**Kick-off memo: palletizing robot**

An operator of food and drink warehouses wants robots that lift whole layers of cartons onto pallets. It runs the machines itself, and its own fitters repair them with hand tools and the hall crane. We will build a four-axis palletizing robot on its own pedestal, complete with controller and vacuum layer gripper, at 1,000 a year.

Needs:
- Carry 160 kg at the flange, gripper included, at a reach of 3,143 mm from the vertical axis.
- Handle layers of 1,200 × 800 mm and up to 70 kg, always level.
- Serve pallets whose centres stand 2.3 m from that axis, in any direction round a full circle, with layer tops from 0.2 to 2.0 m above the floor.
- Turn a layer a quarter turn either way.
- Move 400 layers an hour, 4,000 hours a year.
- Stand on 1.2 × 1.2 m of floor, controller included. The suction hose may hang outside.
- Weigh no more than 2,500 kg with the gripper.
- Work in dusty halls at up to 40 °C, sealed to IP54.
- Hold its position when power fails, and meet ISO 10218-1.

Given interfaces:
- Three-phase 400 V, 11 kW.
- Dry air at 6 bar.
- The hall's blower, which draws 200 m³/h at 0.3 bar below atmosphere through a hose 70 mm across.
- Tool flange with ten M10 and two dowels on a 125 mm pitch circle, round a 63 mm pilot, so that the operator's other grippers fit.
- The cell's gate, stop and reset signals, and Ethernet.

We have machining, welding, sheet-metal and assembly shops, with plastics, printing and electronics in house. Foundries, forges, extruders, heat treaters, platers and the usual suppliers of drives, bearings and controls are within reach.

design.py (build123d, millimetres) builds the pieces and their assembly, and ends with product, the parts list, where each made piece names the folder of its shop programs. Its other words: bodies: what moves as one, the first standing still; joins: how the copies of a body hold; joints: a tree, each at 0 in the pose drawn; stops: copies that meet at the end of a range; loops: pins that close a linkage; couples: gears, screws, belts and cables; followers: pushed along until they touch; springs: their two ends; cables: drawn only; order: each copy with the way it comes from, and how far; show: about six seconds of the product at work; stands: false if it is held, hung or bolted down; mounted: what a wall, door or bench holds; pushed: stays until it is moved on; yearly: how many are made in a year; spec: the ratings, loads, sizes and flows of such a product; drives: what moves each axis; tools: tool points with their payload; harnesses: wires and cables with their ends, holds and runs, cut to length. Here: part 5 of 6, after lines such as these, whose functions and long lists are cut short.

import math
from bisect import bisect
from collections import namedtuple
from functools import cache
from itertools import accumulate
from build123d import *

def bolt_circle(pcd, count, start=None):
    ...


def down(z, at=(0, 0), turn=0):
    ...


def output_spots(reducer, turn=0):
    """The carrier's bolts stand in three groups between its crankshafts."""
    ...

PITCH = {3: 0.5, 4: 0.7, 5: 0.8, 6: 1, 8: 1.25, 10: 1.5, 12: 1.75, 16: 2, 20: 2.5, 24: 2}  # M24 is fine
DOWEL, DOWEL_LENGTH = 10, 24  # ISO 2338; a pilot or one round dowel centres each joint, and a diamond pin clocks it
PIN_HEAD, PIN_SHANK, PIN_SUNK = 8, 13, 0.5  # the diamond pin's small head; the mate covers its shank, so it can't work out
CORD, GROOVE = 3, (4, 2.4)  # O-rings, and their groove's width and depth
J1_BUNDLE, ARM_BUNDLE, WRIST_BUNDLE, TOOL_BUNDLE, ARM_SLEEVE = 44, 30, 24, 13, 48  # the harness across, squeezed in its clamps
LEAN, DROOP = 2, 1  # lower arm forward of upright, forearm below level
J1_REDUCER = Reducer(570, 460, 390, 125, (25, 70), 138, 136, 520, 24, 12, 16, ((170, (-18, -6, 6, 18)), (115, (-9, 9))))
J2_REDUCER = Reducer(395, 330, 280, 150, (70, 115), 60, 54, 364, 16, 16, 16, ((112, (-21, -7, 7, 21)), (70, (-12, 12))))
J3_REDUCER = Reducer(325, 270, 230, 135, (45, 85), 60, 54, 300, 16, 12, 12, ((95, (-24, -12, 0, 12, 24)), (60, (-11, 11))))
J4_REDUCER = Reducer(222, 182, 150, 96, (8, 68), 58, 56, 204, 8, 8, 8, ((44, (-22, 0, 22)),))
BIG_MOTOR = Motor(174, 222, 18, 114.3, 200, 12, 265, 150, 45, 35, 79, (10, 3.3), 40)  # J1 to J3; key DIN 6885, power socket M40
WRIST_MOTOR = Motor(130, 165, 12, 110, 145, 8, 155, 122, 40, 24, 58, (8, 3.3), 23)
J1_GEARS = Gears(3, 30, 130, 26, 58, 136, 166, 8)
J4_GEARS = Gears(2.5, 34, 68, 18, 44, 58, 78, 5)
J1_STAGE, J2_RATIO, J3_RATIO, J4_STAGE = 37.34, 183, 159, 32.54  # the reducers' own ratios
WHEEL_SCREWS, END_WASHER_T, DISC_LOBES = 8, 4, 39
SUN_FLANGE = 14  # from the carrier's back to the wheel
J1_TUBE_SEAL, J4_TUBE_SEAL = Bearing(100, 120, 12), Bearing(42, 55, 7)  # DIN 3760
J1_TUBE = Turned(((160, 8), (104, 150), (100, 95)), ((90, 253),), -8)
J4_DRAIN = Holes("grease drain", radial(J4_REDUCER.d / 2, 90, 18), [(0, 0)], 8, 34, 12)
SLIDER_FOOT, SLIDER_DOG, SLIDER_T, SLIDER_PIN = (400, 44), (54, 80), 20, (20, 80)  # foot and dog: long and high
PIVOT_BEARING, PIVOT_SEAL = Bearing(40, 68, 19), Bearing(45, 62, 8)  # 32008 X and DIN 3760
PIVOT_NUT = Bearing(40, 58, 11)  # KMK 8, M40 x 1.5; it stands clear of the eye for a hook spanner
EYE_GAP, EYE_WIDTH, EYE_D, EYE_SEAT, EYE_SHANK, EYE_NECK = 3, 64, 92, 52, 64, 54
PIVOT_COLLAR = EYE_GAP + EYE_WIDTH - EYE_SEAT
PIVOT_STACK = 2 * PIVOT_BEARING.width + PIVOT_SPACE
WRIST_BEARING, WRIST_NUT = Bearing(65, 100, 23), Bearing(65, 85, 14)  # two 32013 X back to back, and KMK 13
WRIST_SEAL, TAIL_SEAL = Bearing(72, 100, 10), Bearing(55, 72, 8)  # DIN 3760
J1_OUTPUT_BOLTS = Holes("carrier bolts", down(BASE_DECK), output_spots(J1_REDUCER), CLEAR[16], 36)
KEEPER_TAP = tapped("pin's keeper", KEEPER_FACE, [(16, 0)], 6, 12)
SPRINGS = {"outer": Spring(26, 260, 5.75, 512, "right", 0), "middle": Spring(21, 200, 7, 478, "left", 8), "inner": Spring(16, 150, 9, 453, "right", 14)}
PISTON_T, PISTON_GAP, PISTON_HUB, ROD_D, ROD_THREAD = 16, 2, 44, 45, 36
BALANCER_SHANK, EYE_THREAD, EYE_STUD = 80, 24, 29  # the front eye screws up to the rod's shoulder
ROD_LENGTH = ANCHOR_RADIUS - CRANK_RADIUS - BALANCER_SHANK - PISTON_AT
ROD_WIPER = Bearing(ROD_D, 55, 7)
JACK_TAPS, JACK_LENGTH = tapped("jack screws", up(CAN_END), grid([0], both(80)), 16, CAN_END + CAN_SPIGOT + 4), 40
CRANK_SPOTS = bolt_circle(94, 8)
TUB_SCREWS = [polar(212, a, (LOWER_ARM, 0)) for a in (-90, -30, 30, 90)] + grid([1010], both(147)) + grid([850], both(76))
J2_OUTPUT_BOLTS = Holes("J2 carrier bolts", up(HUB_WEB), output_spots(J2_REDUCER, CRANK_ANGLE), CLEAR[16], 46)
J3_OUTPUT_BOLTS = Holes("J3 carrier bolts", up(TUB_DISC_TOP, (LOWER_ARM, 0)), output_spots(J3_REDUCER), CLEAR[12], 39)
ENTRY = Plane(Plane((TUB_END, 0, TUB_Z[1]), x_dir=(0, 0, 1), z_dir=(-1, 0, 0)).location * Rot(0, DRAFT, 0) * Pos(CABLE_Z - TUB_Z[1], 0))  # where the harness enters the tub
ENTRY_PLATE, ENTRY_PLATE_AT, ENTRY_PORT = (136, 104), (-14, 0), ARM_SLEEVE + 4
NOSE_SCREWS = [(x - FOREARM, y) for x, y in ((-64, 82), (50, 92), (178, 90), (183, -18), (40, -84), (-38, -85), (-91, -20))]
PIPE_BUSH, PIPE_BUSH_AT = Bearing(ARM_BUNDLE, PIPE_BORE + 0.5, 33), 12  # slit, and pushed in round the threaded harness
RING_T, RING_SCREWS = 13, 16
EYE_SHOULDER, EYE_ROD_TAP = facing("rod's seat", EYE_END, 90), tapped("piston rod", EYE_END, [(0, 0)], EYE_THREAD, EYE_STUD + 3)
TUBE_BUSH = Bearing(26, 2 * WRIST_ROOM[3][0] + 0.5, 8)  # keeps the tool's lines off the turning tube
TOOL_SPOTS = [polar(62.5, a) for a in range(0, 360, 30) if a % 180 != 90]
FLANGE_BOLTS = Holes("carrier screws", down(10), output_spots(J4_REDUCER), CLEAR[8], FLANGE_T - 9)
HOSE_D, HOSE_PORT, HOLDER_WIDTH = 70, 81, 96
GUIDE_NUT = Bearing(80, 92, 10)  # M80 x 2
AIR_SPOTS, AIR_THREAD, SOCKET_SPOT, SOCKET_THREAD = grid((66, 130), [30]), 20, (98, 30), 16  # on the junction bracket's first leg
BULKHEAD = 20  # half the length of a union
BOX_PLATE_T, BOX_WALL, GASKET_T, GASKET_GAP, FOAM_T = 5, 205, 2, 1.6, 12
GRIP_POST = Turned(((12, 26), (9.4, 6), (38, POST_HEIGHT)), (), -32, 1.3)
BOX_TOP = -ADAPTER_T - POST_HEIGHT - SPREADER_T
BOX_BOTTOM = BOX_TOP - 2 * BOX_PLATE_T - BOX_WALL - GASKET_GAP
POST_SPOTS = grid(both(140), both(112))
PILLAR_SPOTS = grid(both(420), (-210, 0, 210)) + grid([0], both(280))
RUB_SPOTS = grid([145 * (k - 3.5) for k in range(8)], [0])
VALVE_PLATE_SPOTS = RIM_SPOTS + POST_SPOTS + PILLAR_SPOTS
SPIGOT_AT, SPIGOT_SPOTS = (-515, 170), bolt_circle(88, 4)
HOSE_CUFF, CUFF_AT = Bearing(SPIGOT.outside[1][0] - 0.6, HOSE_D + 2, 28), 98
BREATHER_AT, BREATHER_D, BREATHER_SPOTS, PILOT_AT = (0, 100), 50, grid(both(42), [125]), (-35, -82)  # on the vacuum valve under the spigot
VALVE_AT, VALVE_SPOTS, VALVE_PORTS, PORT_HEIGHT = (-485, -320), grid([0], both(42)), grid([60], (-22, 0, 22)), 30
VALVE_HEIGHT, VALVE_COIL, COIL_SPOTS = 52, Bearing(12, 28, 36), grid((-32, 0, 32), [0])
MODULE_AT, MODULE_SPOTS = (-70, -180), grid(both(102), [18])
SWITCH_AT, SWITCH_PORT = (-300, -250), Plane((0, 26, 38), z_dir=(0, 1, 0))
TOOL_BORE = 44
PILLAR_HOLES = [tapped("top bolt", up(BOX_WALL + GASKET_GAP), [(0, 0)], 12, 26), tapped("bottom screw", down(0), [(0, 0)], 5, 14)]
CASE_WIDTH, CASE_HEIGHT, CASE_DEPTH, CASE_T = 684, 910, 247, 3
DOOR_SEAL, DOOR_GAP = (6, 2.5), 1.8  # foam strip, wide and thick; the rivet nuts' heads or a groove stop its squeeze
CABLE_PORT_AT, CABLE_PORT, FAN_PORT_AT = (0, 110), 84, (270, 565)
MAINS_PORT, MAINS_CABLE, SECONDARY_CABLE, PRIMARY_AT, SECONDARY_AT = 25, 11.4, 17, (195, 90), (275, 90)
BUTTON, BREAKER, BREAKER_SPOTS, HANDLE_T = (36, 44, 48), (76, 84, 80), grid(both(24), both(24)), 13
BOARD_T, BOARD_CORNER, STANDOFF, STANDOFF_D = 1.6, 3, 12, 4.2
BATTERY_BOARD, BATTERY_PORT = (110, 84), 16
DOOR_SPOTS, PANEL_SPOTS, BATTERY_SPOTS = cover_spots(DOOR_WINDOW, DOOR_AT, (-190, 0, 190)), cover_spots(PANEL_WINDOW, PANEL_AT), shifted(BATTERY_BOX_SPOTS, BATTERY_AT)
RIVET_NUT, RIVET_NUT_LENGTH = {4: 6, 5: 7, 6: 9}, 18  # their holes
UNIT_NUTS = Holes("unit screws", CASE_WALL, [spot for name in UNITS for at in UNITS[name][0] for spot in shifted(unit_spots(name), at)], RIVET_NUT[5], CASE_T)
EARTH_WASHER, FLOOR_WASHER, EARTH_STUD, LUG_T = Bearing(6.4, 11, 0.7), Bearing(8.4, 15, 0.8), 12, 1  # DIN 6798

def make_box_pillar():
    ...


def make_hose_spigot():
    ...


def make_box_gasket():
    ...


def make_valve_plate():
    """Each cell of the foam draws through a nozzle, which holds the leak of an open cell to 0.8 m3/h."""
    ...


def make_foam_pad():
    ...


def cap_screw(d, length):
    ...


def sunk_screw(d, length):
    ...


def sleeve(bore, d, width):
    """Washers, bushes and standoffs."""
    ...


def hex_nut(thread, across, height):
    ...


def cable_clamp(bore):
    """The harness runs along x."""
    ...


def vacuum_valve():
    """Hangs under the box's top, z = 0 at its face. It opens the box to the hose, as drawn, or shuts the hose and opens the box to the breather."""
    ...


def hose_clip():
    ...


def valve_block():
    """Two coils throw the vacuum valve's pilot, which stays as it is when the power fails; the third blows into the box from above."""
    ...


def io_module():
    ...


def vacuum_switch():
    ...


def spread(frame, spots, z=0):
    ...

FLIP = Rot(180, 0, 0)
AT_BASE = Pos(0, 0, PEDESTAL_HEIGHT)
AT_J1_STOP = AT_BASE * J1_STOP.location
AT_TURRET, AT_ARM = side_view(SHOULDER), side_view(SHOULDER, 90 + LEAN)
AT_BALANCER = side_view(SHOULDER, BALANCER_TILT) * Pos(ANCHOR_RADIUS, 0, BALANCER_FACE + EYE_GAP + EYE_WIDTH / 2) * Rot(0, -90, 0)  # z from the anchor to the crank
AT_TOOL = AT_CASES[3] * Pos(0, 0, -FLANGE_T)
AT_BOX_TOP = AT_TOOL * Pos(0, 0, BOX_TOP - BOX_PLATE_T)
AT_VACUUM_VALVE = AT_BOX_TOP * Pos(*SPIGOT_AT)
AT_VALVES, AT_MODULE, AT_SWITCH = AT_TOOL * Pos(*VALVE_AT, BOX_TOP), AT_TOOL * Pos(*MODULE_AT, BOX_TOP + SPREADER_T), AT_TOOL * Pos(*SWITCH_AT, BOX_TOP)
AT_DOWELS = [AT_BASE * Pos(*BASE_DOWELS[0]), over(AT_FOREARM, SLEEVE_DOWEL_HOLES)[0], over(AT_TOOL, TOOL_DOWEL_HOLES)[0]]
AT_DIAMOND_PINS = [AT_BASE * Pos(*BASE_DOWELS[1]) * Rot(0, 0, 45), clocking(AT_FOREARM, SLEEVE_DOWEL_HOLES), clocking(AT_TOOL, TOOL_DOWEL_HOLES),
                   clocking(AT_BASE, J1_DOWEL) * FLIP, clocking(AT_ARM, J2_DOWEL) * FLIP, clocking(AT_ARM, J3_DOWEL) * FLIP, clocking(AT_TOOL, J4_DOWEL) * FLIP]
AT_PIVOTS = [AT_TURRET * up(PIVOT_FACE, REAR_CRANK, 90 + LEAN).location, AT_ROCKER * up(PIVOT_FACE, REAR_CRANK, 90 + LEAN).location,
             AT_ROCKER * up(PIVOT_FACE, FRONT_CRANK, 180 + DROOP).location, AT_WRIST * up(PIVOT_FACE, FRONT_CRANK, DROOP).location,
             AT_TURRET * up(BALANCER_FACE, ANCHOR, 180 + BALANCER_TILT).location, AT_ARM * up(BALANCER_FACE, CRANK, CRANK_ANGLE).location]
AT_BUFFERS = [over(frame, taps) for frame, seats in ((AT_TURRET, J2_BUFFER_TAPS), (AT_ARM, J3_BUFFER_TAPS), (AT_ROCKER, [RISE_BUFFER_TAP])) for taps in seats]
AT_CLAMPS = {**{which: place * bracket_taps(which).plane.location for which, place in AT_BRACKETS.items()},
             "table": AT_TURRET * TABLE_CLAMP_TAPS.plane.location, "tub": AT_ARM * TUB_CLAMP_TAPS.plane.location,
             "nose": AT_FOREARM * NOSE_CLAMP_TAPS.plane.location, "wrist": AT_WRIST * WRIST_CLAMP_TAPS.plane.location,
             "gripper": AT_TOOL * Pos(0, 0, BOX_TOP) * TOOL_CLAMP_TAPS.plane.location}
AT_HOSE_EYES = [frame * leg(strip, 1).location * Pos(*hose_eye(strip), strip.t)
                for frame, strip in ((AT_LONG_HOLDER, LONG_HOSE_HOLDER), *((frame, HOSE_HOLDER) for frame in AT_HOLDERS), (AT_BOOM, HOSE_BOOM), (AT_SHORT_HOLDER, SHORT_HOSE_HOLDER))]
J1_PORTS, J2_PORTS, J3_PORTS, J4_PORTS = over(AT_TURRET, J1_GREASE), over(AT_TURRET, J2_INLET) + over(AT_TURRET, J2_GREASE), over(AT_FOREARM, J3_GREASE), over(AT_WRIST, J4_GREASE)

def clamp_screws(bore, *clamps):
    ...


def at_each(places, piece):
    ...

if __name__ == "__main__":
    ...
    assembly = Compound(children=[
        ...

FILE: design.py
        *at_each(spread(AT_TOOL, POST_SPOTS + PILLAR_SPOTS, BOX_BOTTOM + BOX_PLATE_T), make_box_pillar()),  # Box pillar
        *at_each(spread(AT_TOOL, PILLAR_SPOTS, BOX_TOP), cap_screw(12, 25)),  # Pillar bolt
        AT_TOOL * Pos(0, 0, BOX_BOTTOM + BOX_PLATE_T) * make_box_gasket(),  # Box gasket-1
        AT_TOOL * Pos(0, 0, BOX_BOTTOM) * make_valve_plate(),  # Valve plate-1
        *at_each(spread(AT_TOOL * down(BOX_BOTTOM).location, VALVE_PLATE_SPOTS), sunk_screw(5, 16)),  # Valve plate screw
        AT_TOOL * Pos(0, 0, BOX_BOTTOM - FOAM_T) * make_foam_pad(),  # Foam pad-1
        AT_TOOL * Pos(*SPIGOT_AT, BOX_TOP) * make_hose_spigot(),  # Hose spigot-1
        AT_TOOL * Pos(*SPIGOT_AT, BOX_TOP + CUFF_AT) * sleeve(*HOSE_CUFF),  # Hose cuff-1
        AT_TOOL * Pos(*SPIGOT_AT, BOX_TOP + CUFF_AT + 8) * hose_clip(),  # Hose clip-1
        AT_VACUUM_VALVE * vacuum_valve(),  # Vacuum valve-1
        *at_each(spread(AT_VACUUM_VALVE, SPIGOT_SPOTS, BOX_PLATE_T + 6) + spread(AT_VACUUM_VALVE, BREATHER_SPOTS, BOX_PLATE_T), cap_screw(5, 20)),  # Spigot screw
        *at_each([AT_CLAMPS["gripper"], AT_CLAMPS["wrist"]], cable_clamp(TOOL_BUNDLE)),  # Tool clamp
        *at_each(clamp_screws(TOOL_BUNDLE, "gripper", "wrist"), cap_screw(6, 35)),  # Tool clamp screw
        AT_VALVES * valve_block(),  # Valve block-1
        *at_each(spread(AT_VALVES, COIL_SPOTS, VALVE_HEIGHT), sleeve(*VALVE_COIL)),  # Valve coil
        AT_MODULE * io_module(),  # IO module-1
        AT_SWITCH * vacuum_switch(),  # Vacuum switch-1
        AT_BOX_TOP * Pos(*SWITCH_AT) * FLIP * hex_nut(10, 16, 5),  # Switch nut-1
        *at_each(spread(AT_VALVES, VALVE_SPOTS, 7) + spread(AT_MODULE, MODULE_SPOTS, 7), cap_screw(5, 14)),  # Gripper screw
    ])


# ---------------------------------------------------------------- pieces

YELLOW, GREY, DARK_GREY = "#f2c318 paint", "#7d8187 paint", "#565c60 paint"
IRON, CAST_ALLOY, ALLOY, SHEET_ALLOY = "ductile iron", "aluminium A356", "aluminium 6061-T6", "aluminium 5052-H32"  # A356 comes from the foundry in T6
S235, S355, DC01, C45, TEMPERED = "mild steel S235", "structural steel S355", "steel DC01", "steel C45", "alloy steel 42CrMo4"  # 42CrMo4 comes hardened and tempered
REDUCERS = {"J1": J1_REDUCER, "J2": J2_REDUCER, "J3": J3_REDUCER, "J4": J4_REDUCER}
REDUCER_KG = {"J1": 150, "J2": 94, "J3": 54, "J4": 17}
STAGES = {"J1": J1_STAGE, "J2": J2_RATIO, "J3": J3_RATIO, "J4": J4_STAGE}
RATED = {"J1": (4900, 12250), "J2": (6200, 17500), "J3": (4900, 12250), "J4": (490, 1225)}  # N m, steady and peak
SPEEDS = {"J1": 130, "J2": 130, "J3": 135, "J4": 300}


def made(material, finish, *names):
    return {name: {"folder": name.lower().replace(" ", "_"), "material": material, "finish": finish} for name in names}


def bought(what, finish, material, grams, threads=()):
    return {"bought": what, "finish": finish, "material": material, "grams": round(grams, 0 if grams > 10 else 2), **({"threads": threads} if threads else {})}


def thread(d, z0, z1, spots=((0, 0),), pitch=None, male=False):
    return [{"male": male, "d": d, "pitch": pitch or PITCH[d], "from": [*spot, z0], "to": [*spot, z1]} for spot in spots]


def motor_pieces(prefix, what, motor, kg):
    parts = (("case", "black paint", "aluminium", 0.24), ("stator", "copper", "copper", 0.36), ("rotor", "steel", "steel", 0.22), ("bearing", "steel", "steel", 0.01),
             ("brake", "blackened steel", "steel", 0.13), ("encoder", "black plastic", "plastic", 0.02), ("cap", "#c0281e plastic", "plastic", 0.01))
    pieces = {f"{prefix} {part}": bought(what, finish, material, 1000 * kg * share) for part, finish, material, share in parts}
    pieces[f"{prefix} rotor"]["threads"] = thread(motor.key[0], -motor.shaft_length, 24 - motor.shaft_length)
    return {**pieces, f"{prefix} O ring": {"bought": f"ORING {round(motor.pilot) + 4}x{CORD}"}}


def reducer_pieces(axis):
    reducer = REDUCERS[axis]
    what = f"cycloidal reducer {reducer.d} across, {STAGES[axis]}:1, with main bearings"
    parts = (("reducer case", "black paint" if axis == "J1" else YELLOW, 0.33), ("main bearing", "steel", 0.02), ("carrier", "blackened steel", 0.4), ("cycloid disc", "steel", 0.07), ("crankshaft", "steel", 0.02))
    pieces = {f"{axis} {part}": bought(what, finish, "steel", 1000 * REDUCER_KG[axis] * share) for part, finish, share in parts}
    pieces[f"{axis} output seal"] = bought(what, "black rubber", "rubber NBR", reducer.carrier / 3)
    pieces[f"{axis} carrier"]["threads"] = thread(reducer.out_bolt, 0, 2 * reducer.out_bolt + 2, output_spots(reducer))
    if axis == "J2":
        pieces["J2 reducer case"]["threads"] = thread(reducer.bolt, *reducer.flange[::-1], bolt_circle(reducer.pcd, reducer.bolts))
    if axis == "J4":
        pieces["J4 reducer case"]["threads"] = [{**thread(J4_DRAIN.d, 0, 0)[0], "from": list(J4_DRAIN.plane.origin), "to": list(J4_DRAIN.plane.offset(-J4_DRAIN.thread).origin)}]
    if gears := {"J1": J1_GEARS, "J4": J4_GEARS}.get(axis):
        pieces[f"{axis} centre gear"] = bought(what, "steel", "steel", 30 * REDUCER_KG[axis], thread(gears.bolt, reducer.width + SUN_FLANGE, reducer.width + 2, bolt_circle(gears.pcd, WHEEL_SCREWS)))
        pieces |= bearing_pieces(what, f"{axis} foot bearing inner", f"{axis} foot bearing outer", {"J1": 650, "J4": 52}[axis])
        pieces[f"{axis} carrier O ring"] = {"bought": f"ORING {reducer.bore + 4}x{CORD}"}
    else:
        pieces[f"{axis} input gear"] = bought(what, "steel", "steel", 750)
    return {**pieces, f"{axis} O ring": {"bought": f"ORING {reducer.spigot + 4}x{CORD}"}}


def bearing_pieces(what, inner, outer, grams):
    return {inner: bought(what, "steel", "bearing steel 100Cr6", 0.6 * grams), outer: bought(what, "steel", "bearing steel 100Cr6", 0.4 * grams)}


def lip_seal(size):
    return bought("shaft seal DIN 3760 {} x {} x {}".format(*size), "black rubber", "rubber NBR", size.d / 2)


# Cap screws are of class 12.9. On the arm, all screws and both ends of the piston rod go in with threadlocker.
# A soft steel ball of 5.5 mm, driven into the socket of each balancer screw, keeps keys out.
# Grease fittings, and all that passes or stands on the vacuum box's top, are bedded in sealant.
CAP_SCREWS = {
    "Floor screw": "M8x20", "Unit screw": "M5x16", "Fan screw": "M4x50", "Spigot screw": "M5x20", "Board screw": "M3x8", "Boom screw": "M6x20", "Base bolt": "M20x55",
    "Tube screw": "M6x20", "Grease plug": "M8x10", "J1 case bolt": "M12x65", "J1 carrier bolt": "M16x55", "J2 case bolt": "M16x110", "J2 carrier bolt": "M16x65",
    "J3 case bolt": "M12x65", "J3 carrier bolt": "M12x50", "J4 case bolt": "M8x75", "J4 carrier bolt": "M8x35", "J1 wheel screw": "M8x35", "J4 wheel screw": "M5x25",
    "Shaft screw": "M10x25", "J4 shaft screw": "M8x20", "Motor bolt": "M12x35", "Wrist motor bolt": "M8x25", "Sleeve screw": "M8x30", "Inner ring screw": "M5x25",
    "Outer ring screw": "M6x25", "Wrist pin screw": "M8x30", "Wrist cap screw": "M6x30", "Balancer screw": "M6x30", "Bracket screw": "M6x16", "Base clamp screw": "M6x65",
    "Table clamp screw": "M6x55", "Arm clamp screw": "M6x70", "Wrist clamp screw": "M6x45", "Tool clamp screw": "M6x35", "Tool screw": "M10x25", "Post bolt": "M12x30", "Pillar bolt": "M12x25", "Gripper screw": "M5x14",
    "Breaker screw": "M4x25", "Anchor screw": "M12x45", "Crank bolt": "M12x45", "Jack screw": f"M16x{JACK_LENGTH}",
}

PIECES = {
    **made(S235, DARK_GREY, "Floor plate", "Post", "Side rail", "Cross rail", "Top plate"),
    **made("stainless steel 304", "stainless steel", "Side panel", "Front panel"),
    **made(DC01, DARK_GREY, "Controller case", "Controller side", "Operator panel", "Controller frame", "Controller door"),
    **made("ABS", "black plastic", "Battery box"),
    **made("FR4", "green plastic", "Stop board", "Battery board"),
    **made(IRON, GREY, "Base"),
    **made(IRON, YELLOW, "Turret", "Lower arm", "Rear link"),
    **made(CAST_ALLOY, YELLOW, "Forearm", "Rocker", "Wrist housing"),
    **made(S355, YELLOW, "Rocker sleeve", "Levelling rod", "Balancer tube", "Balancer rear", "Balancer front"),
    **made(S355, "blackened steel", "J1 cable tube", "J4 cable tube", "Elbow pipe", "Piston", "Pivot spacer", "Wrist spacer", "Stop slider"),
    **made("cast steel", YELLOW, "Rod eye", "Balancer eye"),
    **made(TEMPERED, "chrome", "Piston rod"),
    **made(C45, "blackened steel", "Tool flange"),
    **made(TEMPERED, "steel", "Link pin", "Anchor pin", "Wrist pin"),
    **made(TEMPERED, YELLOW, "Crank pin"),
    **made(TEMPERED, "steel", "J1 pinion", "J1 wheel", "J4 pinion", "J4 wheel"),
    **made(ALLOY, YELLOW, "Pivot cap", "Balancer cap"),
    "Black pivot cap": {"folder": "pivot_cap", "material": ALLOY, "finish": "black paint"},
    **made(ALLOY, "black paint", "Wrist cap"),
    **made("phosphor bronze", "bronze", "Rod bush"),
    **made("spring steel", "blackened steel", "Outer spring", "Middle spring", "Inner spring"),
    **made(S235, YELLOW, "Elbow lid", "Wrist lid", "Inner clamp ring", "Outer clamp ring", "Cable mast", "Cable apron", "Cable stand", "Junction bracket"),
    **made(S235, "black paint", "Cable arm", "Hose holder", "Long hose holder", "Entry plate"),
    **made(ALLOY, "aluminium", "Adapter plate", "Spreader plate", "Box pillar", "Hose spigot"),
    **made("free-cutting steel 11SMnPb30", "zinc steel", "Gripper post"),
    **made(SHEET_ALLOY, "aluminium", "Box top", "Valve plate", "Rubbing strip"),
    **made("aluminium 6063-T6", "aluminium", "Long wall", "Short wall"),
    **made("rubber EPDM", "black rubber", "Box gasket"),
    **made("foam", "#77736c plastic", "Foam pad"),
    **made(S235, "black paint", "Short hose holder", "Hose boom"),
    **made("acetal (POM)", "black plastic", "Hose guide"),
    **made(DC01, DARK_GREY, "Air duct", "Duct cheek"),
    **{name: {"bought": f"ISO4762 {size}"} for name, size in CAP_SCREWS.items()},
    **{name: {"bought": f"ISO7380 {size}"} for name, size in (("Panel screw", "M6x12"), ("Door screw", "M6x16"), ("Lid screw", "M6x12"), ("Pivot cap screw", "M4x12"), ("Strip screw", "M4x8"))},
    "Valve plate screw": {"bought": "ISO10642 M5x16"},
    "Tube O ring": {"bought": f"ORING {J1_TUBE.outside[1][0]}x{CORD}"},
    "Earth stud": {"bought": f"STUD M6x{EARTH_STUD}"}, "Earth nut": {"bought": "ISO4032 M6"}, "Switch nut": {"bought": "ISO4035 M10"}, "Jack nut": {"bought": "ISO4035 M16"},
    "Dowel": {"bought": f"ISO2338 {DOWEL}x{DOWEL_LENGTH}"}, "Slider pin": bought("hardened and ground pull dowel DIN 7979, {} m6 x {}".format(*SLIDER_PIN), "steel", "bearing steel 100Cr6", 197),
    "Diamond pin": bought(f"hardened and ground diamond locating pin with small head, shank {DOWEL} p6, head {PIN_HEAD} g6, {DOWEL_LENGTH} long", "steel", "steel", 11),
    "Standoff": {"bought": f"STANDOFF M3x{STANDOFF}"},
    **motor_pieces("Motor", "AC servo motor 200 V 5.5 kW, 40 N m at stall, 115 N m peak, 4000 rpm at most, with 24 V brake and absolute encoder", BIG_MOTOR, 34),
    **motor_pieces("Wrist motor", "AC servo motor 200 V 2 kW, 12 N m at stall, 35 N m peak, 4000 rpm at most, with 24 V brake and absolute encoder", WRIST_MOTOR, 12),
    **{name: piece for axis in REDUCERS for name, piece in reducer_pieces(axis).items()},
    **bearing_pieces("taper roller bearing 32008 X", "Pivot bearing cone", "Pivot bearing cup", 280),
    **bearing_pieces("taper roller bearing 32013 X", "Wrist bearing cone", "Wrist bearing cup", 630),
    **bearing_pieces("crossed roller bearing 250 x 310 x 25, sealed", "Rocker bearing inner", "Rocker bearing outer", 5000),
    **bearing_pieces("ball bearing 6826", "J1 gear bearing inner", "J1 gear bearing outer", 930),
    **bearing_pieces("ball bearing 6811", "J4 gear bearing inner", "J4 gear bearing outer", 83),
    "Pivot seal": lip_seal(PIVOT_SEAL), "Wrist seal": lip_seal(WRIST_SEAL), "Tail seal": lip_seal(TAIL_SEAL), "J1 tube seal": lip_seal(J1_TUBE_SEAL), "J4 tube seal": lip_seal(J4_TUBE_SEAL),
    "Rod wiper": bought("rod wiper seal {} x {} x {}, metal-cased".format(*ROD_WIPER), "black rubber", "rubber NBR", 15),
    "Pivot locknut": bought("shaft nut KMK 8, M40 x 1.5, with locking screw", "steel", "steel", 110, thread(40, 0, PIVOT_NUT.width, pitch=1.5)),
    "Wrist locknut": bought("shaft nut KMK 13, M65 x 2, with locking screw", "steel", "steel", 240, thread(65, 0, WRIST_NUT.width, pitch=2)),
    "J1 end washer": bought("shaft end washer 11 x 45 x 4", "steel", "steel", 47),
    "J4 end washer": bought("shaft end washer 9 x 32 x 4", "steel", "steel", 23),
    "Earth lock washer": bought("serrated lock washer DIN 6798 A6.4", "zinc steel", "steel", 0.35),
    "Floor lock washer": bought("serrated lock washer DIN 6798 A8.4", "zinc steel", "steel", 0.75),
    "Panel washer": bought("heavy washer DIN 7349 6.4 x 17 x 3", "stainless steel", "stainless steel 304", 4.6),
    **{f"{name} rivet nut": bought(f"closed rivet nut M{d}, {'flat' if head else 'flush'} head", "zinc steel", "steel", d - 1, thread(d, -6, 2 - RIVET_NUT_LENGTH))
       for name, d, head in (("Unit", 5, 0), ("Case", 6, 0), ("Duct", 4, 0), ("Door", 6, DOOR_GAP))},
    **{f"{name} seal": bought("self-adhesive {} foam strip {} x {}".format(compound, *DOOR_SEAL), "black rubber", "foam", grams)
       for name, compound, grams in (("Door", "EPDM", 7), ("Panel", "EPDM", 4), ("Box", "EPDM", 1.3), ("Amplifier", "EPDM", 2.6), ("Resistor", "silicone", 2))},
    "Guide band": {**bought("piston guide strip 10 x 1.5, bronze-filled PTFE", "brown plastic", "plastic", 35), "flexible": True},
    "Grease nipple": bought("grease nipple DIN 71412 M8", "zinc steel", "steel", 6, thread(8, 0, -8, male=True)),
    "Flush nipple": bought("flush grease nipple M8, head 3 high", "zinc steel", "steel", 4, thread(8, 0, -6, male=True)),
    "Buffer": bought("buffer 44 x 20 with M10 stud", "black rubber", "rubber NR", 70, thread(10, 0, -18, male=True)),
    **{name: bought(f"two-part cable clamp, bore {bore}", "black plastic", "PP", 2 * bore) for name, bore in (("Base clamp", J1_BUNDLE), ("Table clamp", ARM_BUNDLE), ("Arm clamp", ARM_SLEEVE), ("Wrist clamp", WRIST_BUNDLE), ("Tool clamp", TOOL_BUNDLE))},
    **{name: bought("slit cable bush {} x {} x {}".format(*size), "black rubber", "rubber NBR", grams) for name, size, grams in (("Pipe bush", PIPE_BUSH, 18), ("Tube bush", TUBE_BUSH, 12))},
    **{name: bought(f"slit grommet for a hole of {hole}", "black rubber", "rubber EPDM", grams) for name, hole, grams in (("Grommet", CABLE_PORT, 50), ("Hose grommet", HOSE_PORT, 22), ("Boom grommet", HOSE_PORT, 25), ("Battery grommet", BATTERY_PORT, 2.5), ("Entry grommet", ENTRY_PORT, 8), ("Tool grommet", TOOL_BORE, 22))},
    "Air inlet": bought("bulkhead push-in union for 10 mm hose", "nickel", "brass", 60, thread(AIR_THREAD, 0, BULKHEAD, pitch=1, male=True)),
    "Air union": bought("bulkhead push-in union, 10 to 6 mm hose", "nickel", "brass", 60, thread(AIR_THREAD, 0, BULKHEAD, pitch=1, male=True)),
    "Union nut": bought("bulkhead nut M20 x 1", "nickel", "brass", 7, thread(AIR_THREAD, 0, 4, pitch=1)),
    **{f"{name} socket": bought(f"M12 panel socket, {poles} poles, IP67", "nickel", "brass", 35, thread(SOCKET_THREAD, 0, BULKHEAD, pitch=1.5, male=True)) for name, poles in (("Tool", 12), ("Gate", 12), ("Rear", 4))},
    "Pendant socket": bought("M23 panel socket, 17 poles, IP67", "nickel", "brass", 90, thread(MAINS_PORT, 0, BULKHEAD, pitch=1.5, male=True)),
    "Network socket": bought("RJ45 panel coupler, IP67", "black plastic", "PA6", 25, thread(MAINS_PORT, 0, BULKHEAD, pitch=1.5, male=True)),
    "Socket nut": bought("bulkhead nut M16 x 1.5", "nickel", "brass", 5, thread(SOCKET_THREAD, 0, 4, pitch=1.5)),
    **{f"{name} gland": bought("cable gland M25 x 1.5, IP68", "black plastic", "PA6", 20, thread(MAINS_PORT, 0, BULKHEAD, pitch=1.5, male=True)) for name in ("Mains", "Secondary")},
    "Gland nut": bought("gland nut M25 x 1.5", "black plastic", "PA6", 3, thread(MAINS_PORT, 0, 4, pitch=1.5)),
    "Transformer": bought("three-phase autotransformer 400 / 200 V, 13 kVA, loss 200 W, potted with its two cables, IP65", "blackened steel", "steel", 42000),
    "Servo amplifier": bought("six-channel servo amplifier 200 V, 160 A peak a channel, with two safe-torque-off inputs, unclamped brake outputs on a supply of their own, and a push-through heat sink, IP54", "aluminium", "aluminium", 11000),
    "Braking resistor": bought("push-through braking resistor 8 ohm, 1 kW in moving air, with thermal cut-out, IP54", "aluminium", "aluminium", 1800),
    "Processor": bought("robot processor unit 24 V 40 W with Ethernet and digital I/O", "#f2c318 plastic", "plastic", 2500),

    "Power supply": bought("power supply 200 V to 24 V 15 A, each outlet fused", "aluminium", "aluminium", 900),
    "Contactor": bought("three-pole contactor 40 A with NC mirror contact, coil 24 V 5 W", "grey plastic", "plastic", 550),
    "Air service unit": bought("pressure regulator 6 bar with two 10 mm outlets", "aluminium", "aluminium", 600),
    "Fan": bought("fan 120 x 38, 24 V 12 W, 240 m3/h, IP55", "black plastic", "plastic", 330),
    "Stop button": bought("emergency stop button 22 mm, two NC contacts", "black plastic", "plastic", 60, thread(22, 0, 10, pitch=1, male=True)),
    "Stop button head": bought("emergency stop button 22 mm, two NC contacts", "#c0281e plastic", "plastic", 20, thread(22, 0, 11, pitch=1)),
    "Mode switch": bought("key switch 22 mm, two changeover contacts", "black plastic", "plastic", 60, thread(22, 0, 10, pitch=1, male=True)),
    "Mode switch head": bought("key switch 22 mm, two changeover contacts", "nickel", "brass", 60, thread(22, 0, 11, pitch=1)),
    "Breaker": bought("three-pole circuit breaker 400 V 20 A with rotary handle", "grey plastic", "plastic", 600, thread(4, -CASE_T, -CASE_T - 12, BREAKER_SPOTS)),
    "Breaker handle": bought("three-pole circuit breaker 400 V 20 A with rotary handle", "black plastic", "plastic", 60),
    "Vacuum valve": bought("3/2 vacuum valve DN50, air-piloted, open at rest, with a bonded face seal", "aluminium", "aluminium", 2400, thread(5, 0, -18, SPIGOT_SPOTS + BREATHER_SPOTS)),
    "Guide nut": bought("ring nut M80 x 2", "black plastic", "PA6", 18, thread(GUIDE_NUT.bore, 0, GUIDE_NUT.width, pitch=2)),
    "Hose cuff": bought("end cuff for suction hose 60", "grey rubber", "rubber EPDM", 40),
    "Hose clip": {**bought("worm-drive hose clip DIN 3017, 60 to 80", "stainless steel", "stainless steel 304", 30), "flexible": True},
    "Rod strap": {**bought("cable tie 12 wide", "black plastic", "PA6", 5), "flexible": True},
    "Valve block": bought("valve block with a double-solenoid and a single-solenoid valve, 24 V 2 W", "#27507a plastic", "aluminium", 750),
    "Valve coil": bought("valve block with a double-solenoid and a single-solenoid valve, 24 V 2 W", "black plastic", "plastic", 50),
    "IO module": bought("sensor and valve distributor 24 V, IP67", "#8fa3cf plastic", "plastic", 450),
    "Vacuum switch": bought("vacuum switch 24 V, -1 to 0 bar", "black plastic", "plastic", 80, thread(10, 0, -12, male=True)),
}
PIECES["Piston rod"]["threads"] = thread(ROD_THREAD, 0, PISTON_HUB - 5, pitch=2, male=True) + thread(EYE_THREAD, ROD_LENGTH + EYE_STUD, ROD_LENGTH + 4, male=True)
PIECES["Balancer eye"]["threads"] = [{"male": False, "d": EYE_THREAD, "pitch": PITCH[EYE_THREAD], "from": [BALANCER_SHANK, 0, EYE_WIDTH / 2], "to": [BALANCER_SHANK - EYE_ROD_TAP.thread, 0, EYE_WIDTH / 2]}]
PIECES["Gripper post"]["threads"] = thread(12, GRIP_POST.start, -6, male=True)
PIECES["Box pillar"]["threads"] = thread(12, BOX_WALL + GASKET_GAP, BOX_WALL + GASKET_GAP - PILLAR_HOLES[0].thread)
PIECES["Piston"]["threads"] = thread(ROD_THREAD, 0, PISTON_HUB, pitch=2)

# ---------------------------------------------------------------- bodies and order of assembly

UP, DOWN, NEAR, FAR, FRONT, REAR = (0, 0, 1), (0, 0, -1), (0, -1, 0), (0, 1, 0), (-1, 0, 0), (1, 0, 0)
BODIES = {"base": []}
PIVOT_HOSTS = ["turret", "rocker", "rocker", "wrist", "turret", "lower arm"]
PIVOT_EYES = ["rear link", "rear link", "rod", "rod", "balancer", "balancer rod"]
HOSE_HOSTS = ["forearm", "rocker", "rear link", "turret", "base"]
HOSE_RINGS = ["Hose grommet-1", "Hose guide-1", "Hose grommet-2", "Boom grommet-1", "Hose grommet-3"]
EYE_COPIES = ["Rear link-1", "Rear link-1", "Rod eye-1", "Rod eye-2", "Rod eye-3", "Balancer eye-1"]
CAP_COPIES = ["Pivot cap-1", "Pivot cap-2", "Black pivot cap-1", "Black pivot cap-2", "Balancer cap-1", "Balancer cap-2"]


def point(frame, x=0, y=0, z=0):
    return [round(v, 3) for v in (frame * Pos(x, y, z)).position]


def way(frame, x=0, y=0, z=0):
    return [round(v, 6) for v in ((frame * Pos(x, y, z)).position - frame.position).normalized()]


def copies(name, count, first=1):
    return [f"{name}-{k}" for k in range(first, first + count)]


def fit(members, source=None, travel=120):
    """One step of assembly; members pairs each body with its copies."""
    for body, names in members:
        BODIES.setdefault(body, []).extend(names)
    return {"put": [name for _, names in members for name in names], **({"from": source, "travel": travel} if source else {})}


def put(body, names, source=None, travel=120):
    return fit([(body, [names] if isinstance(names, str) else names)], source, travel)


def lowered(body, names, drop, source):
    """Brought in from the side, then let down."""
    return {**put(body, names), "path": [[0, 0, drop], [450 * v for v in source]]}


def group(name, source, travel, *steps):
    return [{"group": name, "steps": list(steps)}, {"put": [f"@{name}"], "from": source, "travel": travel}]


def reducer_step(axis, case_body, carrier_body, source):
    """The diamond pin is pressed in on the bench, the carrier's back on the anvil, so that no force passes the main bearings."""
    pin = f"Diamond pin-{3 + int(axis[1])}"
    case = [f"{axis} reducer case-1", f"{axis} output seal-1", *copies(f"{axis} main bearing", 2)]
    carrier = [f"{axis} carrier-1", *copies(f"{axis} cycloid disc", 2), *copies(f"{axis} crankshaft", 3)]
    foot = [(carrier_body, [f"{axis} foot bearing outer-1"]), (f"{axis} centre gear", [f"{axis} foot bearing inner-1"])] if axis in ("J1", "J4") else []
    return [put(case_body, f"{axis} O ring-1", source, 450),
            *group(f"{axis} reducer", source, 450, fit([(case_body, case), (carrier_body, carrier), *foot]), put(carrier_body, pin, source))]


def motor_steps(axis, body, source, prefix, k, *on_shaft):
    fixed = [f"{prefix} {part}-{k}" for part in ("case", "stator", "brake", "encoder", "cap")] + copies(f"{prefix} bearing", 2, 2 * k - 1)
    tip = [-v for v in source]
    return [*group(f"{axis} motor", source, 500, fit([(body, fixed), (f"{axis} rotor", [f"{prefix} rotor-{k}"])]),
                   put(body, f"{prefix} O ring-{k}", tip), *(put(f"{axis} rotor", name, tip) for name in on_shaft)),
            put(body, copies(f"{prefix} bolt", 4, 4 * k - 3), source, 350)]


def centre_gear_steps(axis, body):
    gear = f"{axis} centre gear"
    return [put(body, f"{axis} tube seal-1", DOWN, 200),
            *group(gear, DOWN, 250, put(gear, f"{gear}-1"), put(gear, f"{axis} wheel-1", UP), put(gear, copies(f"{axis} wheel screw", WHEEL_SCREWS), UP),
                   fit([(gear, [f"{axis} gear bearing inner-1"]), (body, [f"{axis} gear bearing outer-1"])], UP))]


def grease_step(body, k, source):
    return put(body, [f"Grease nipple-{k}", f"Grease plug-{k}"], source, 40)


def buffer_step(body, seat):
    return put(body, copies("Buffer", len(AT_BUFFERS[seat]), 2 * seat + 1), way(AT_BUFFERS[seat][0], z=1), 40)


def bracket_steps(body, name, k, source):
    return [put(body, name, source, 30), put(body, copies("Bracket screw", 2, 2 * k - 1), source, 30)]


def clamp_steps(body, kind, k, which, from_above=False):
    source = way(AT_CLAMPS[which], z=1)
    moves = ((f"{kind} clamp-{k}", 40), (copies(f"{kind} clamp screw", 2, 2 * k - 1), 75))
    if from_above:
        return [{**put(body, names), "path": [[travel * v for v in source], [0, -140, 150], [0, 0, 450]]} for names, travel in moves]
    return [put(body, names, source, travel) for names, travel in moves]


def earth_steps(count, first, source):
    return [put("base", copies(name, count, first), source, 30) for name in ("Earth lock washer", "Earth nut")]


def pivot_bearings(first):
    return fit([*zip(PIVOT_HOSTS, ([name] for name in copies("Pivot bearing cone", 6, first))), *zip(PIVOT_EYES, ([name] for name in copies("Pivot bearing cup", 6, first)))], NEAR)


def on_pivots(bodies, names):
    share = len(names) // len(bodies)
    return fit([(body, names[share * k:share * (k + 1)]) for k, body in enumerate(bodies)], NEAR)


UNIT_SCREWS, FRAME_SCREWS = len(UNIT_NUTS.spots), len(DOOR_SPOTS + PANEL_SPOTS)
SPRING_COPIES = [f"{which.capitalize()} spring-1" for which in SPRINGS]
TO_CRANK, TO_ANCHOR, TO_ENTRY = way(AT_BALANCER, z=1), way(AT_BALANCER, z=-1), way(AT_ARM * ENTRY.location, z=1)
ORDER = [
    put("base", "Floor plate-1"), put("base", copies("Post", 4), UP), put("base", copies("Side rail", 2), UP), put("base", copies("Cross rail", 2), UP), put("base", "Top plate-1", UP),
    *group("controller", FAR, 600,
           put("base", "Controller case-1"), put("base", "Controller side-1", REAR), put("base", "Controller side-2", FRONT),
           put("base", "Controller frame-1", FAR), put("base", "Air duct-1", NEAR, 300), put("base", "Duct cheek-1", REAR, 300), put("base", "Duct cheek-2", FRONT, 300),
           put("base", copies("Door rivet nut", FRAME_SCREWS), FAR), put("base", copies("Unit rivet nut", UNIT_SCREWS), FAR, 350),
           put("base", [*copies("Standoff", 6), *copies("Earth stud", 5), *copies("Case rivet nut", 2), "Grommet-1", "Mains gland-2", "Secondary gland-1", "Rear socket-1"], NEAR, 30),
           put("base", [*copies("Gland nut", 2, 4), "Socket nut-2"], FAR, 30), *earth_steps(5, 1, FAR),
           *(put("base", copies(name, count), DOWN) for name, count in (("Duct rivet nut", 8), ("Fan", 2), ("Fan screw", 8))),
           *group("amplifier", FAR, 450, put("base", "Servo amplifier-1"), put("base", "Amplifier seal-1", NEAR, 180)),
           *group("resistor", FAR, 450, put("base", "Braking resistor-1"), put("base", "Resistor seal-1", NEAR, 180)),
           put("base", ["Processor-1", "Power supply-1", "Contactor-1", "Contactor-2", "Air service unit-1", "Stop board-1"], FAR, 350),
           put("base", copies("Unit screw", UNIT_SCREWS) + copies("Board screw", 6), FAR, 350),
           *group("operator panel", FAR, 150,
                  put("base", "Operator panel-1"), put("base", ["Earth stud-6", "Battery grommet-1", *copies("Door rivet nut", 2, FRAME_SCREWS + 1)], FAR), put("base", "Box seal-1", FAR),
                  *earth_steps(1, 6, NEAR), put("base", ["Stop button-1", "Mode switch-1", "Breaker-1", "Panel seal-1", *copies("Standoff", 4, 7)], NEAR),
                  put("base", ["Stop button head-1", "Mode switch head-1", "Breaker handle-1", "Mains gland-1", "Gate socket-1", "Pendant socket-1", "Network socket-1", "Air inlet-1", "Battery board-1"], FAR),
                  put("base", [*copies("Gland nut", 3), "Socket nut-1", "Union nut-3"], NEAR),
                  put("base", copies("Board screw", 4, 7) + copies("Breaker screw", 4), FAR)),
           put("base", copies("Door screw", len(PANEL_SPOTS), len(DOOR_SPOTS) + 1), FAR),
           *bracket_steps("base", "Cable arm-1", 1, NEAR)),
    lowered("base", "Transformer-1", 50, NEAR),
    *(lowered("base", copies(name, 4, first), drop, source) for name in ("Floor lock washer", "Floor screw") for first, drop, source in ((1, 60, FAR), (5, 280, NEAR))),
    put("base", ["Dowel-1", "Diamond pin-1"], UP),
    *group("turret", UP, 300,
           put("turret", "Turret-1"), put("turret", ["Link pin-1", "Anchor pin-1"], NEAR), put("turret", "Anchor screw-1", FAR, 60), *centre_gear_steps("J1", "turret"),
           *reducer_step("J1", "turret", "base", DOWN), put("turret", copies("J1 case bolt", J1_REDUCER.bolts), DOWN),
           put("base", "J1 carrier O ring-1", DOWN), put("base", "Base-1", DOWN), put("base", copies("J1 carrier bolt", len(J1_OUTPUT_BOLTS.spots)), DOWN),
           put("base", "Tube O ring-1", DOWN), put("base", "J1 cable tube-1", DOWN, 320), put("base", [*copies("Tube screw", 4), "Grease plug-6"], DOWN),
           put("J1 stop", "Stop slider-1", UP, 60), put("base", "Slider pin-1", way(AT_J1_STOP, z=1)),
           *(put("base", f"Panel {part}-19", way(AT_BASE * KEEPER_TAP.plane.location, z=1), 30) for part in ("washer", "screw"))),
    lowered("base", copies("Base bolt", 8)[::2], 60, NEAR), lowered("base", copies("Base bolt", 8)[1::2], 60, FAR),
    grease_step("turret", 1, UP), put("turret", "Grease nipple-2", way(J2_PORTS[0], z=1), 40), put("turret", ["Grease plug-2", "Grease plug-5"], FAR, 40), buffer_step("turret", 0), buffer_step("turret", 1),
    *bracket_steps("turret", "Cable mast-1", 2, UP), *bracket_steps("turret", "Cable apron-1", 3, NEAR), put("turret", "Hose boom-1", FAR, 30), put("turret", copies("Boom screw", 2), FAR, 30),
    *motor_steps("J1", "turret", UP, "Motor", 1, "J1 pinion-1", "J1 end washer-1", "Shaft screw-1"),
    *reducer_step("J2", "turret", "lower arm", NEAR), put("turret", copies("J2 case bolt", J2_REDUCER.bolts), FAR, 140),
    put("lower arm", "Lower arm-1", NEAR, 450), put("lower arm", copies("J2 carrier bolt", len(J2_OUTPUT_BOLTS.spots)), NEAR, 200),
    put("lower arm", "Crank pin-1", NEAR), put("lower arm", copies("Crank bolt", len(CRANK_SPOTS)), NEAR, 220), buffer_step("lower arm", 2), buffer_step("lower arm", 3),
    *motor_steps("J2", "turret", FAR, "Motor", 2, "J2 input gear-1", "Shaft screw-2"),
    *group("forearm", FAR, 500,
           put("forearm", "Forearm-1"), put("forearm", "Elbow pipe-1", NEAR), grease_step("forearm", 3, FAR),
           put("forearm", "Wrist pin-1", NEAR, 300), put("forearm", copies("Wrist pin screw", 8), NEAR, 150),
           *reducer_step("J3", "forearm", "lower arm", NEAR), put("forearm", copies("J3 case bolt", J3_REDUCER.bolts), NEAR),
           put("forearm", ["Dowel-2", "Diamond pin-2"], FAR), put("forearm", "Rocker sleeve-1", FAR), put("forearm", copies("Sleeve screw", 12), FAR, 180),
           *group("rocker", FAR, 200, put("rocker", "Rocker-1"), put("rocker", copies("Link pin", 2, 2), NEAR), buffer_step("rocker", 4),
                  fit([("forearm", ["Rocker bearing inner-1"]), ("rocker", ["Rocker bearing outer-1"])], FAR),
                  put("rocker", "Outer clamp ring-1", FAR), put("rocker", copies("Outer ring screw", RING_SCREWS), FAR)),
           put("forearm", "Inner clamp ring-1", FAR), put("forearm", copies("Inner ring screw", RING_SCREWS), FAR),
           *motor_steps("J3", "forearm", FAR, "Motor", 3, "J3 input gear-1", "Shaft screw-3")),
    put("lower arm", copies("J3 carrier bolt", len(J3_OUTPUT_BOLTS.spots)), NEAR, 250),
    # Both cups are pressed into the bare housing, its knuckle on the anvil. A mandrel keeps cones and spacer in line until the wrist pin pushes it out.
    *group("wrist", FAR, 400,
           put("wrist", "Wrist housing-1"), fit([("forearm", ["Wrist bearing cone-2"]), ("wrist", ["Wrist bearing cup-2"])], FAR),
           put("forearm", "Wrist spacer-1", NEAR), fit([("forearm", ["Wrist bearing cone-1"]), ("wrist", ["Wrist bearing cup-1"])], NEAR),
           put("wrist", ["Link pin-4", "Wrist seal-1"], NEAR), grease_step("wrist", 4, UP), put("wrist", "Tube bush-1", UP), *centre_gear_steps("J4", "wrist"),
           *reducer_step("J4", "wrist", "tool", DOWN), put("wrist", copies("J4 case bolt", J4_REDUCER.bolts), DOWN), put("wrist", "Grease plug-7", FAR, 40),
           put("tool", "J4 carrier O ring-1", DOWN), put("tool", "J4 cable tube-1", DOWN, 200), put("tool", "Tool flange-1", DOWN), put("tool", copies("J4 carrier bolt", len(FLANGE_BOLTS.spots)), DOWN),
           *motor_steps("J4", "wrist", UP, "Wrist motor", 1, "J4 pinion-1", "J4 end washer-1", "J4 shaft screw-1")),
    put("forearm", "Wrist locknut-1", FAR),
    *group("wrist cap", FAR, 120, put("wrist", "Wrist cap-1"), put("wrist", "Tail seal-1", FAR)), put("wrist", copies("Wrist cap screw", 6), FAR),
    *group("rear link", NEAR, 150, put("rear link", "Rear link-1"), put("rear link", copies("Pivot seal", 2), FAR)),
    *group("rod", NEAR, 80, put("rod", "Levelling rod-1"), put("rod", "Rod eye-1", REAR), put("rod", "Rod eye-2", FRONT), put("rod", copies("Pivot seal", 2, 3), FAR),
           {**put("rod", "Rod strap-1"), "in_place": "tied"}),
    # A press closes the springs, and the rod is screwed into the piston by its eye; the jack screws then set the eyes to their pins.
    *group("balancer", NEAR, 300,
           put("balancer rod", "Piston rod-1"), put("balancer rod", "Balancer eye-1", TO_CRANK),
           *group("balancer front", TO_ANCHOR, 480, put("balancer", "Balancer front-1"), put("balancer", "Rod bush-1", TO_ANCHOR), put("balancer", ["Rod wiper-1", "Grease nipple-5"], TO_CRANK)),
           put("balancer", SPRING_COPIES, TO_ANCHOR, 480), put("balancer rod", "Piston-1", TO_ANCHOR), {**put("balancer rod", "Guide band-1"), "in_place": "wound"},
           put("balancer", "Balancer tube-1", TO_ANCHOR, 480), put("balancer", copies("Balancer screw", 12, 13), TO_CRANK),
           *group("balancer rear", TO_ANCHOR, 60, put("balancer", "Balancer rear-1"), put("balancer", "Rod eye-3", TO_ANCHOR)),
           *(step for k in (1, 2) for step in group(f"jack {k}", TO_ANCHOR, 60, put("balancer", f"Jack screw-{k}"), put("balancer", f"Jack nut-{k}", TO_CRANK))),
           put("balancer", copies("Balancer screw", 12), TO_ANCHOR), fit([("balancer", ["Pivot seal-5"]), ("balancer rod", ["Pivot seal-6"])], FAR)),
    pivot_bearings(1), on_pivots(PIVOT_HOSTS, copies("Pivot spacer", 6)), pivot_bearings(7), on_pivots(PIVOT_HOSTS, copies("Pivot spacer", 6, 7)), on_pivots(PIVOT_HOSTS, copies("Pivot locknut", 6)),
    on_pivots(PIVOT_EYES, CAP_COPIES), on_pivots(PIVOT_EYES, copies("Pivot cap screw", 24)), on_pivots(PIVOT_EYES[4:], copies("Grease nipple", 2, 6)), on_pivots(PIVOT_EYES[:4], copies("Flush nipple", 4)),
    *group("junction", REAR, 60, put("wrist", "Junction bracket-1"), put("wrist", ["Air union-1", "Air union-2", "Tool socket-1"], FRONT),
           put("wrist", ["Union nut-1", "Union nut-2", "Socket nut-3"], REAR)),
    put("wrist", copies("Bracket screw", 2, 9), REAR, 30),
    *group("entry", TO_ENTRY, 30, put("lower arm", "Entry plate-1"), put("lower arm", "Entry grommet-1", TO_ENTRY, 30)),
    put("lower arm", copies("Lid screw", 4, len(TUB_SCREWS + NOSE_SCREWS) + 1), TO_ENTRY, 30),
    *bracket_steps("lower arm", "Cable stand-1", 4, NEAR), *bracket_steps("rocker", "Hose holder-1", 6, FAR), *bracket_steps("rear link", "Hose holder-2", 7, FAR),
    *bracket_steps("forearm", "Long hose holder-1", 8, FAR), *bracket_steps("base", "Short hose holder-1", 9, FAR),
    *(put(body, name, way(eye, z=1), 20) for body, name, eye in zip(HOSE_HOSTS, HOSE_RINGS, AT_HOSE_EYES)), put("rocker", "Guide nut-1", way(AT_HOSE_EYES[1], z=-1), 20),
    *clamp_steps("base", "Base", 1, "arm"), *clamp_steps("turret", "Base", 2, "mast", True), *clamp_steps("turret", "Table", 1, "table"),
    *clamp_steps("turret", "Arm", 1, "apron"), *clamp_steps("lower arm", "Arm", 2, "stand"), *clamp_steps("lower arm", "Table", 2, "tub"),
    put("forearm", "Pipe bush-1", NEAR, 220), *clamp_steps("forearm", "Wrist", 1, "nose"), *clamp_steps("wrist", "Wrist", 2, "junction"),
    put("tool", ["Dowel-3", "Diamond pin-3"], DOWN), *group("adapter", DOWN, 120, put("tool", "Adapter plate-1"), put("tool", "Tool grommet-1", UP)), put("tool", copies("Tool screw", len(TOOL_SPOTS)), DOWN),
    *group("vacuum box", DOWN, 200,
           put("tool", "Box top-1"), put("tool", copies("Long wall", 2), DOWN), put("tool", copies("Short wall", 2), DOWN, 240),
           put("tool", copies("Box pillar", len(POST_SPOTS + PILLAR_SPOTS)), DOWN, 240), put("tool", copies("Pillar bolt", len(PILLAR_SPOTS)), UP),
           put("tool", "Vacuum valve-1", DOWN, 260), put("tool", ["Hose spigot-1", "Vacuum switch-1"], UP), put("tool", copies("Spigot screw", 6), UP), put("tool", "Switch nut-1", DOWN, 240),
           put("tool", "Box gasket-1", DOWN), put("tool", "Valve plate-1", DOWN),
           put("tool", copies("Valve plate screw", len(VALVE_PLATE_SPOTS)), DOWN), put("tool", "Foam pad-1", DOWN),
           *(put("tool", names, source) for k, source in enumerate((FAR, NEAR)) for names in (f"Rubbing strip-{k + 1}", copies("Strip screw", len(RUB_SPOTS), k * len(RUB_SPOTS) + 1))),
           put("tool", ["Spreader plate-1", "Valve block-1", *copies("Valve coil", 3)], UP), put("tool", ["IO module-1", *copies("Gripper post", 4)], UP),
           put("tool", copies("Gripper screw", 4), UP), put("tool", "Hose cuff-1", UP), put("tool", "Hose clip-1", UP)),
    lowered("tool", copies("Post bolt", 4)[::2], 32, NEAR), lowered("tool", copies("Post bolt", 4)[1::2], 32, FAR),
    *clamp_steps("tool", "Tool", 1, "gripper"), *clamp_steps("wrist", "Tool", 2, "wrist"),
    put("lower arm", "Elbow lid-1", NEAR), put("lower arm", copies("Lid screw", len(TUB_SCREWS)), NEAR),
    put("forearm", "Wrist lid-1", NEAR), put("forearm", copies("Lid screw", len(NOSE_SCREWS), len(TUB_SCREWS) + 1), NEAR),
    *group("door", FAR, 120, put("base", "Controller door-1"), put("base", "Earth stud-7", FAR), put("base", "Door seal-1", NEAR), *earth_steps(1, 7, NEAR)),
    put("base", "Battery box-1", FAR), put("base", copies("Door screw", len(DOOR_SPOTS)) + copies("Door screw", 2, FRAME_SCREWS + 1), FAR),
    *(put("base", names, source) for k, source in enumerate((REAR, FRONT)) for names in (f"Side panel-{k + 1}", copies("Panel washer", 6, 6 * k + 1), copies("Panel screw", 6, 6 * k + 1))),
    put("base", "Front panel-1", NEAR), put("base", copies("Panel washer", 6, 13), NEAR), put("base", copies("Panel screw", 3, 13), FRONT), put("base", copies("Panel screw", 3, 16), REAR),
]

RIVET_HOSTS = {"Unit": ["Controller case-1"] * UNIT_SCREWS, "Case": ["Controller case-1"] * 2, "Duct": ["Air duct-1"] * 8, "Door": ["Controller frame-1"] * FRAME_SCREWS + ["Operator panel-1"] * 2}
PIN_HOSTS = ["Top plate-1", "Forearm-1", "Tool flange-1", "J1 carrier-1", "J2 carrier-1", "J3 carrier-1", "J4 carrier-1"]
JOINS = [
    # MIG fillet welds; the posts' ends are bevelled, and welded through under a leg of 8
    *([post, "Floor plate-1", "weld"] for post in copies("Post", 4)),
    *([f"Post-{post}", f"Side rail-{rail}", "weld"] for post, rail in ((1, 2), (2, 1), (3, 2), (4, 1))),
    *([cross, rail, "weld"] for cross in copies("Cross rail", 2) for rail in copies("Side rail", 2)),
    *([rail, "Top plate-1", "weld"] for rail in copies("Side rail", 2) + copies("Cross rail", 2)),
    # Unbroken seams round the controller
    *([wall, "Controller case-1", "weld"] for wall in (*copies("Controller side", 2), *copies("Duct cheek", 2), "Air duct-1", "Controller frame-1")),
    *([wall, host, "weld"] for name, host in (("Controller side", "Controller frame-1"), ("Duct cheek", "Air duct-1")) for wall in copies(name, 2)),
    # The eyes are welded in a jig, and bored afterwards
    *([eye, shank, "weld"] for eye, shank in zip(copies("Rod eye", 3), ("Levelling rod-1", "Levelling rod-1", "Balancer rear-1"))),
    # TIG seams, airtight
    *([wall, "Box top-1", "weld"] for wall in copies("Long wall", 2) + copies("Short wall", 2)),
    *([long, short, "weld"] for long in copies("Long wall", 2) for short in copies("Short wall", 2)),
    *([pin, host, "press"] for pin, host in zip(copies("Link pin", 4), ("Turret-1", "Rocker-1", "Rocker-1", "Wrist housing-1"))),
    *([pin, host, "press"] for name, places in (("Dowel", AT_DOWELS), ("Diamond pin", AT_DIAMOND_PINS)) for pin, host in zip(copies(name, len(places)), PIN_HOSTS)),
    *([seal, eye, "press"] for seal, eye in zip(copies("Pivot seal", 6), EYE_COPIES)),
    *([standoff, host, "press"] for standoff, host in zip(copies("Standoff", 10), ["Controller case-1"] * 6 + ["Operator panel-1"] * 4)),
    ["Slider pin-1", "Base-1", "press"], ["Anchor pin-1", "Turret-1", "press"],
    ["Elbow pipe-1", "Forearm-1", "press"], ["Pipe bush-1", "Elbow pipe-1", "press"], ["Rod bush-1", "Balancer front-1", "press"], ["Rod wiper-1", "Balancer front-1", "press"],
    *([piece, "Wrist housing-1", "press"] for piece in (*copies("Wrist bearing cup", 2), "Tube bush-1")), ["Tail seal-1", "Wrist cap-1", "press"],
    ["Wrist seal-1", "Wrist housing-1", "press"], ["J1 tube seal-1", "Turret-1", "press"], ["J4 tube seal-1", "Wrist housing-1", "press"],
    *([f"{axis} gear bearing inner-1", f"{axis} centre gear-1", "press"] for axis in ("J1", "J4")),  # their outer rings slide into H7 seats
    *([stud, host, "press"] for stud, host in zip(copies("Earth stud", 7), ["Controller case-1"] * 5 + ["Operator panel-1", "Controller door-1"])),
    *([nut, host, "crimp"] for name, hosts in RIVET_HOSTS.items() for nut, host in zip(copies(f"{name} rivet nut", len(hosts)), hosts)),
    *([f"{seal} seal-1", f"{host}-1", "glue"] for seal, host in (("Door", "Controller door"), ("Panel", "Operator panel"), ("Box", "Operator panel"), ("Amplifier", "Servo amplifier"), ("Resistor", "Braking resistor"))),
    ["Foam pad-1", "Valve plate-1", "glue"], ["Hose cuff-1", "Hose spigot-1", "press"], ["Hose clip-1", "Hose cuff-1", "clamp"], ["Rod strap-1", "Levelling rod-1", "clamp"],
]

# ---------------------------------------------------------------- motion (J2 leans forward, J3 opens the elbow)

ELBOW_ANGLE = 90 + LEAN - DROOP  # between lower arm and forearm


def hinge(name, on, moves, frame, axis=NEAR, **more):
    return {"name": name, "type": "hinge", "on": on, "moves": moves, "at": point(frame), "axis": axis, **more}


def pivot_middle(k):
    return AT_PIVOTS[k] * Pos(0, 0, PIVOT_COLLAR + PIVOT_STACK / 2)
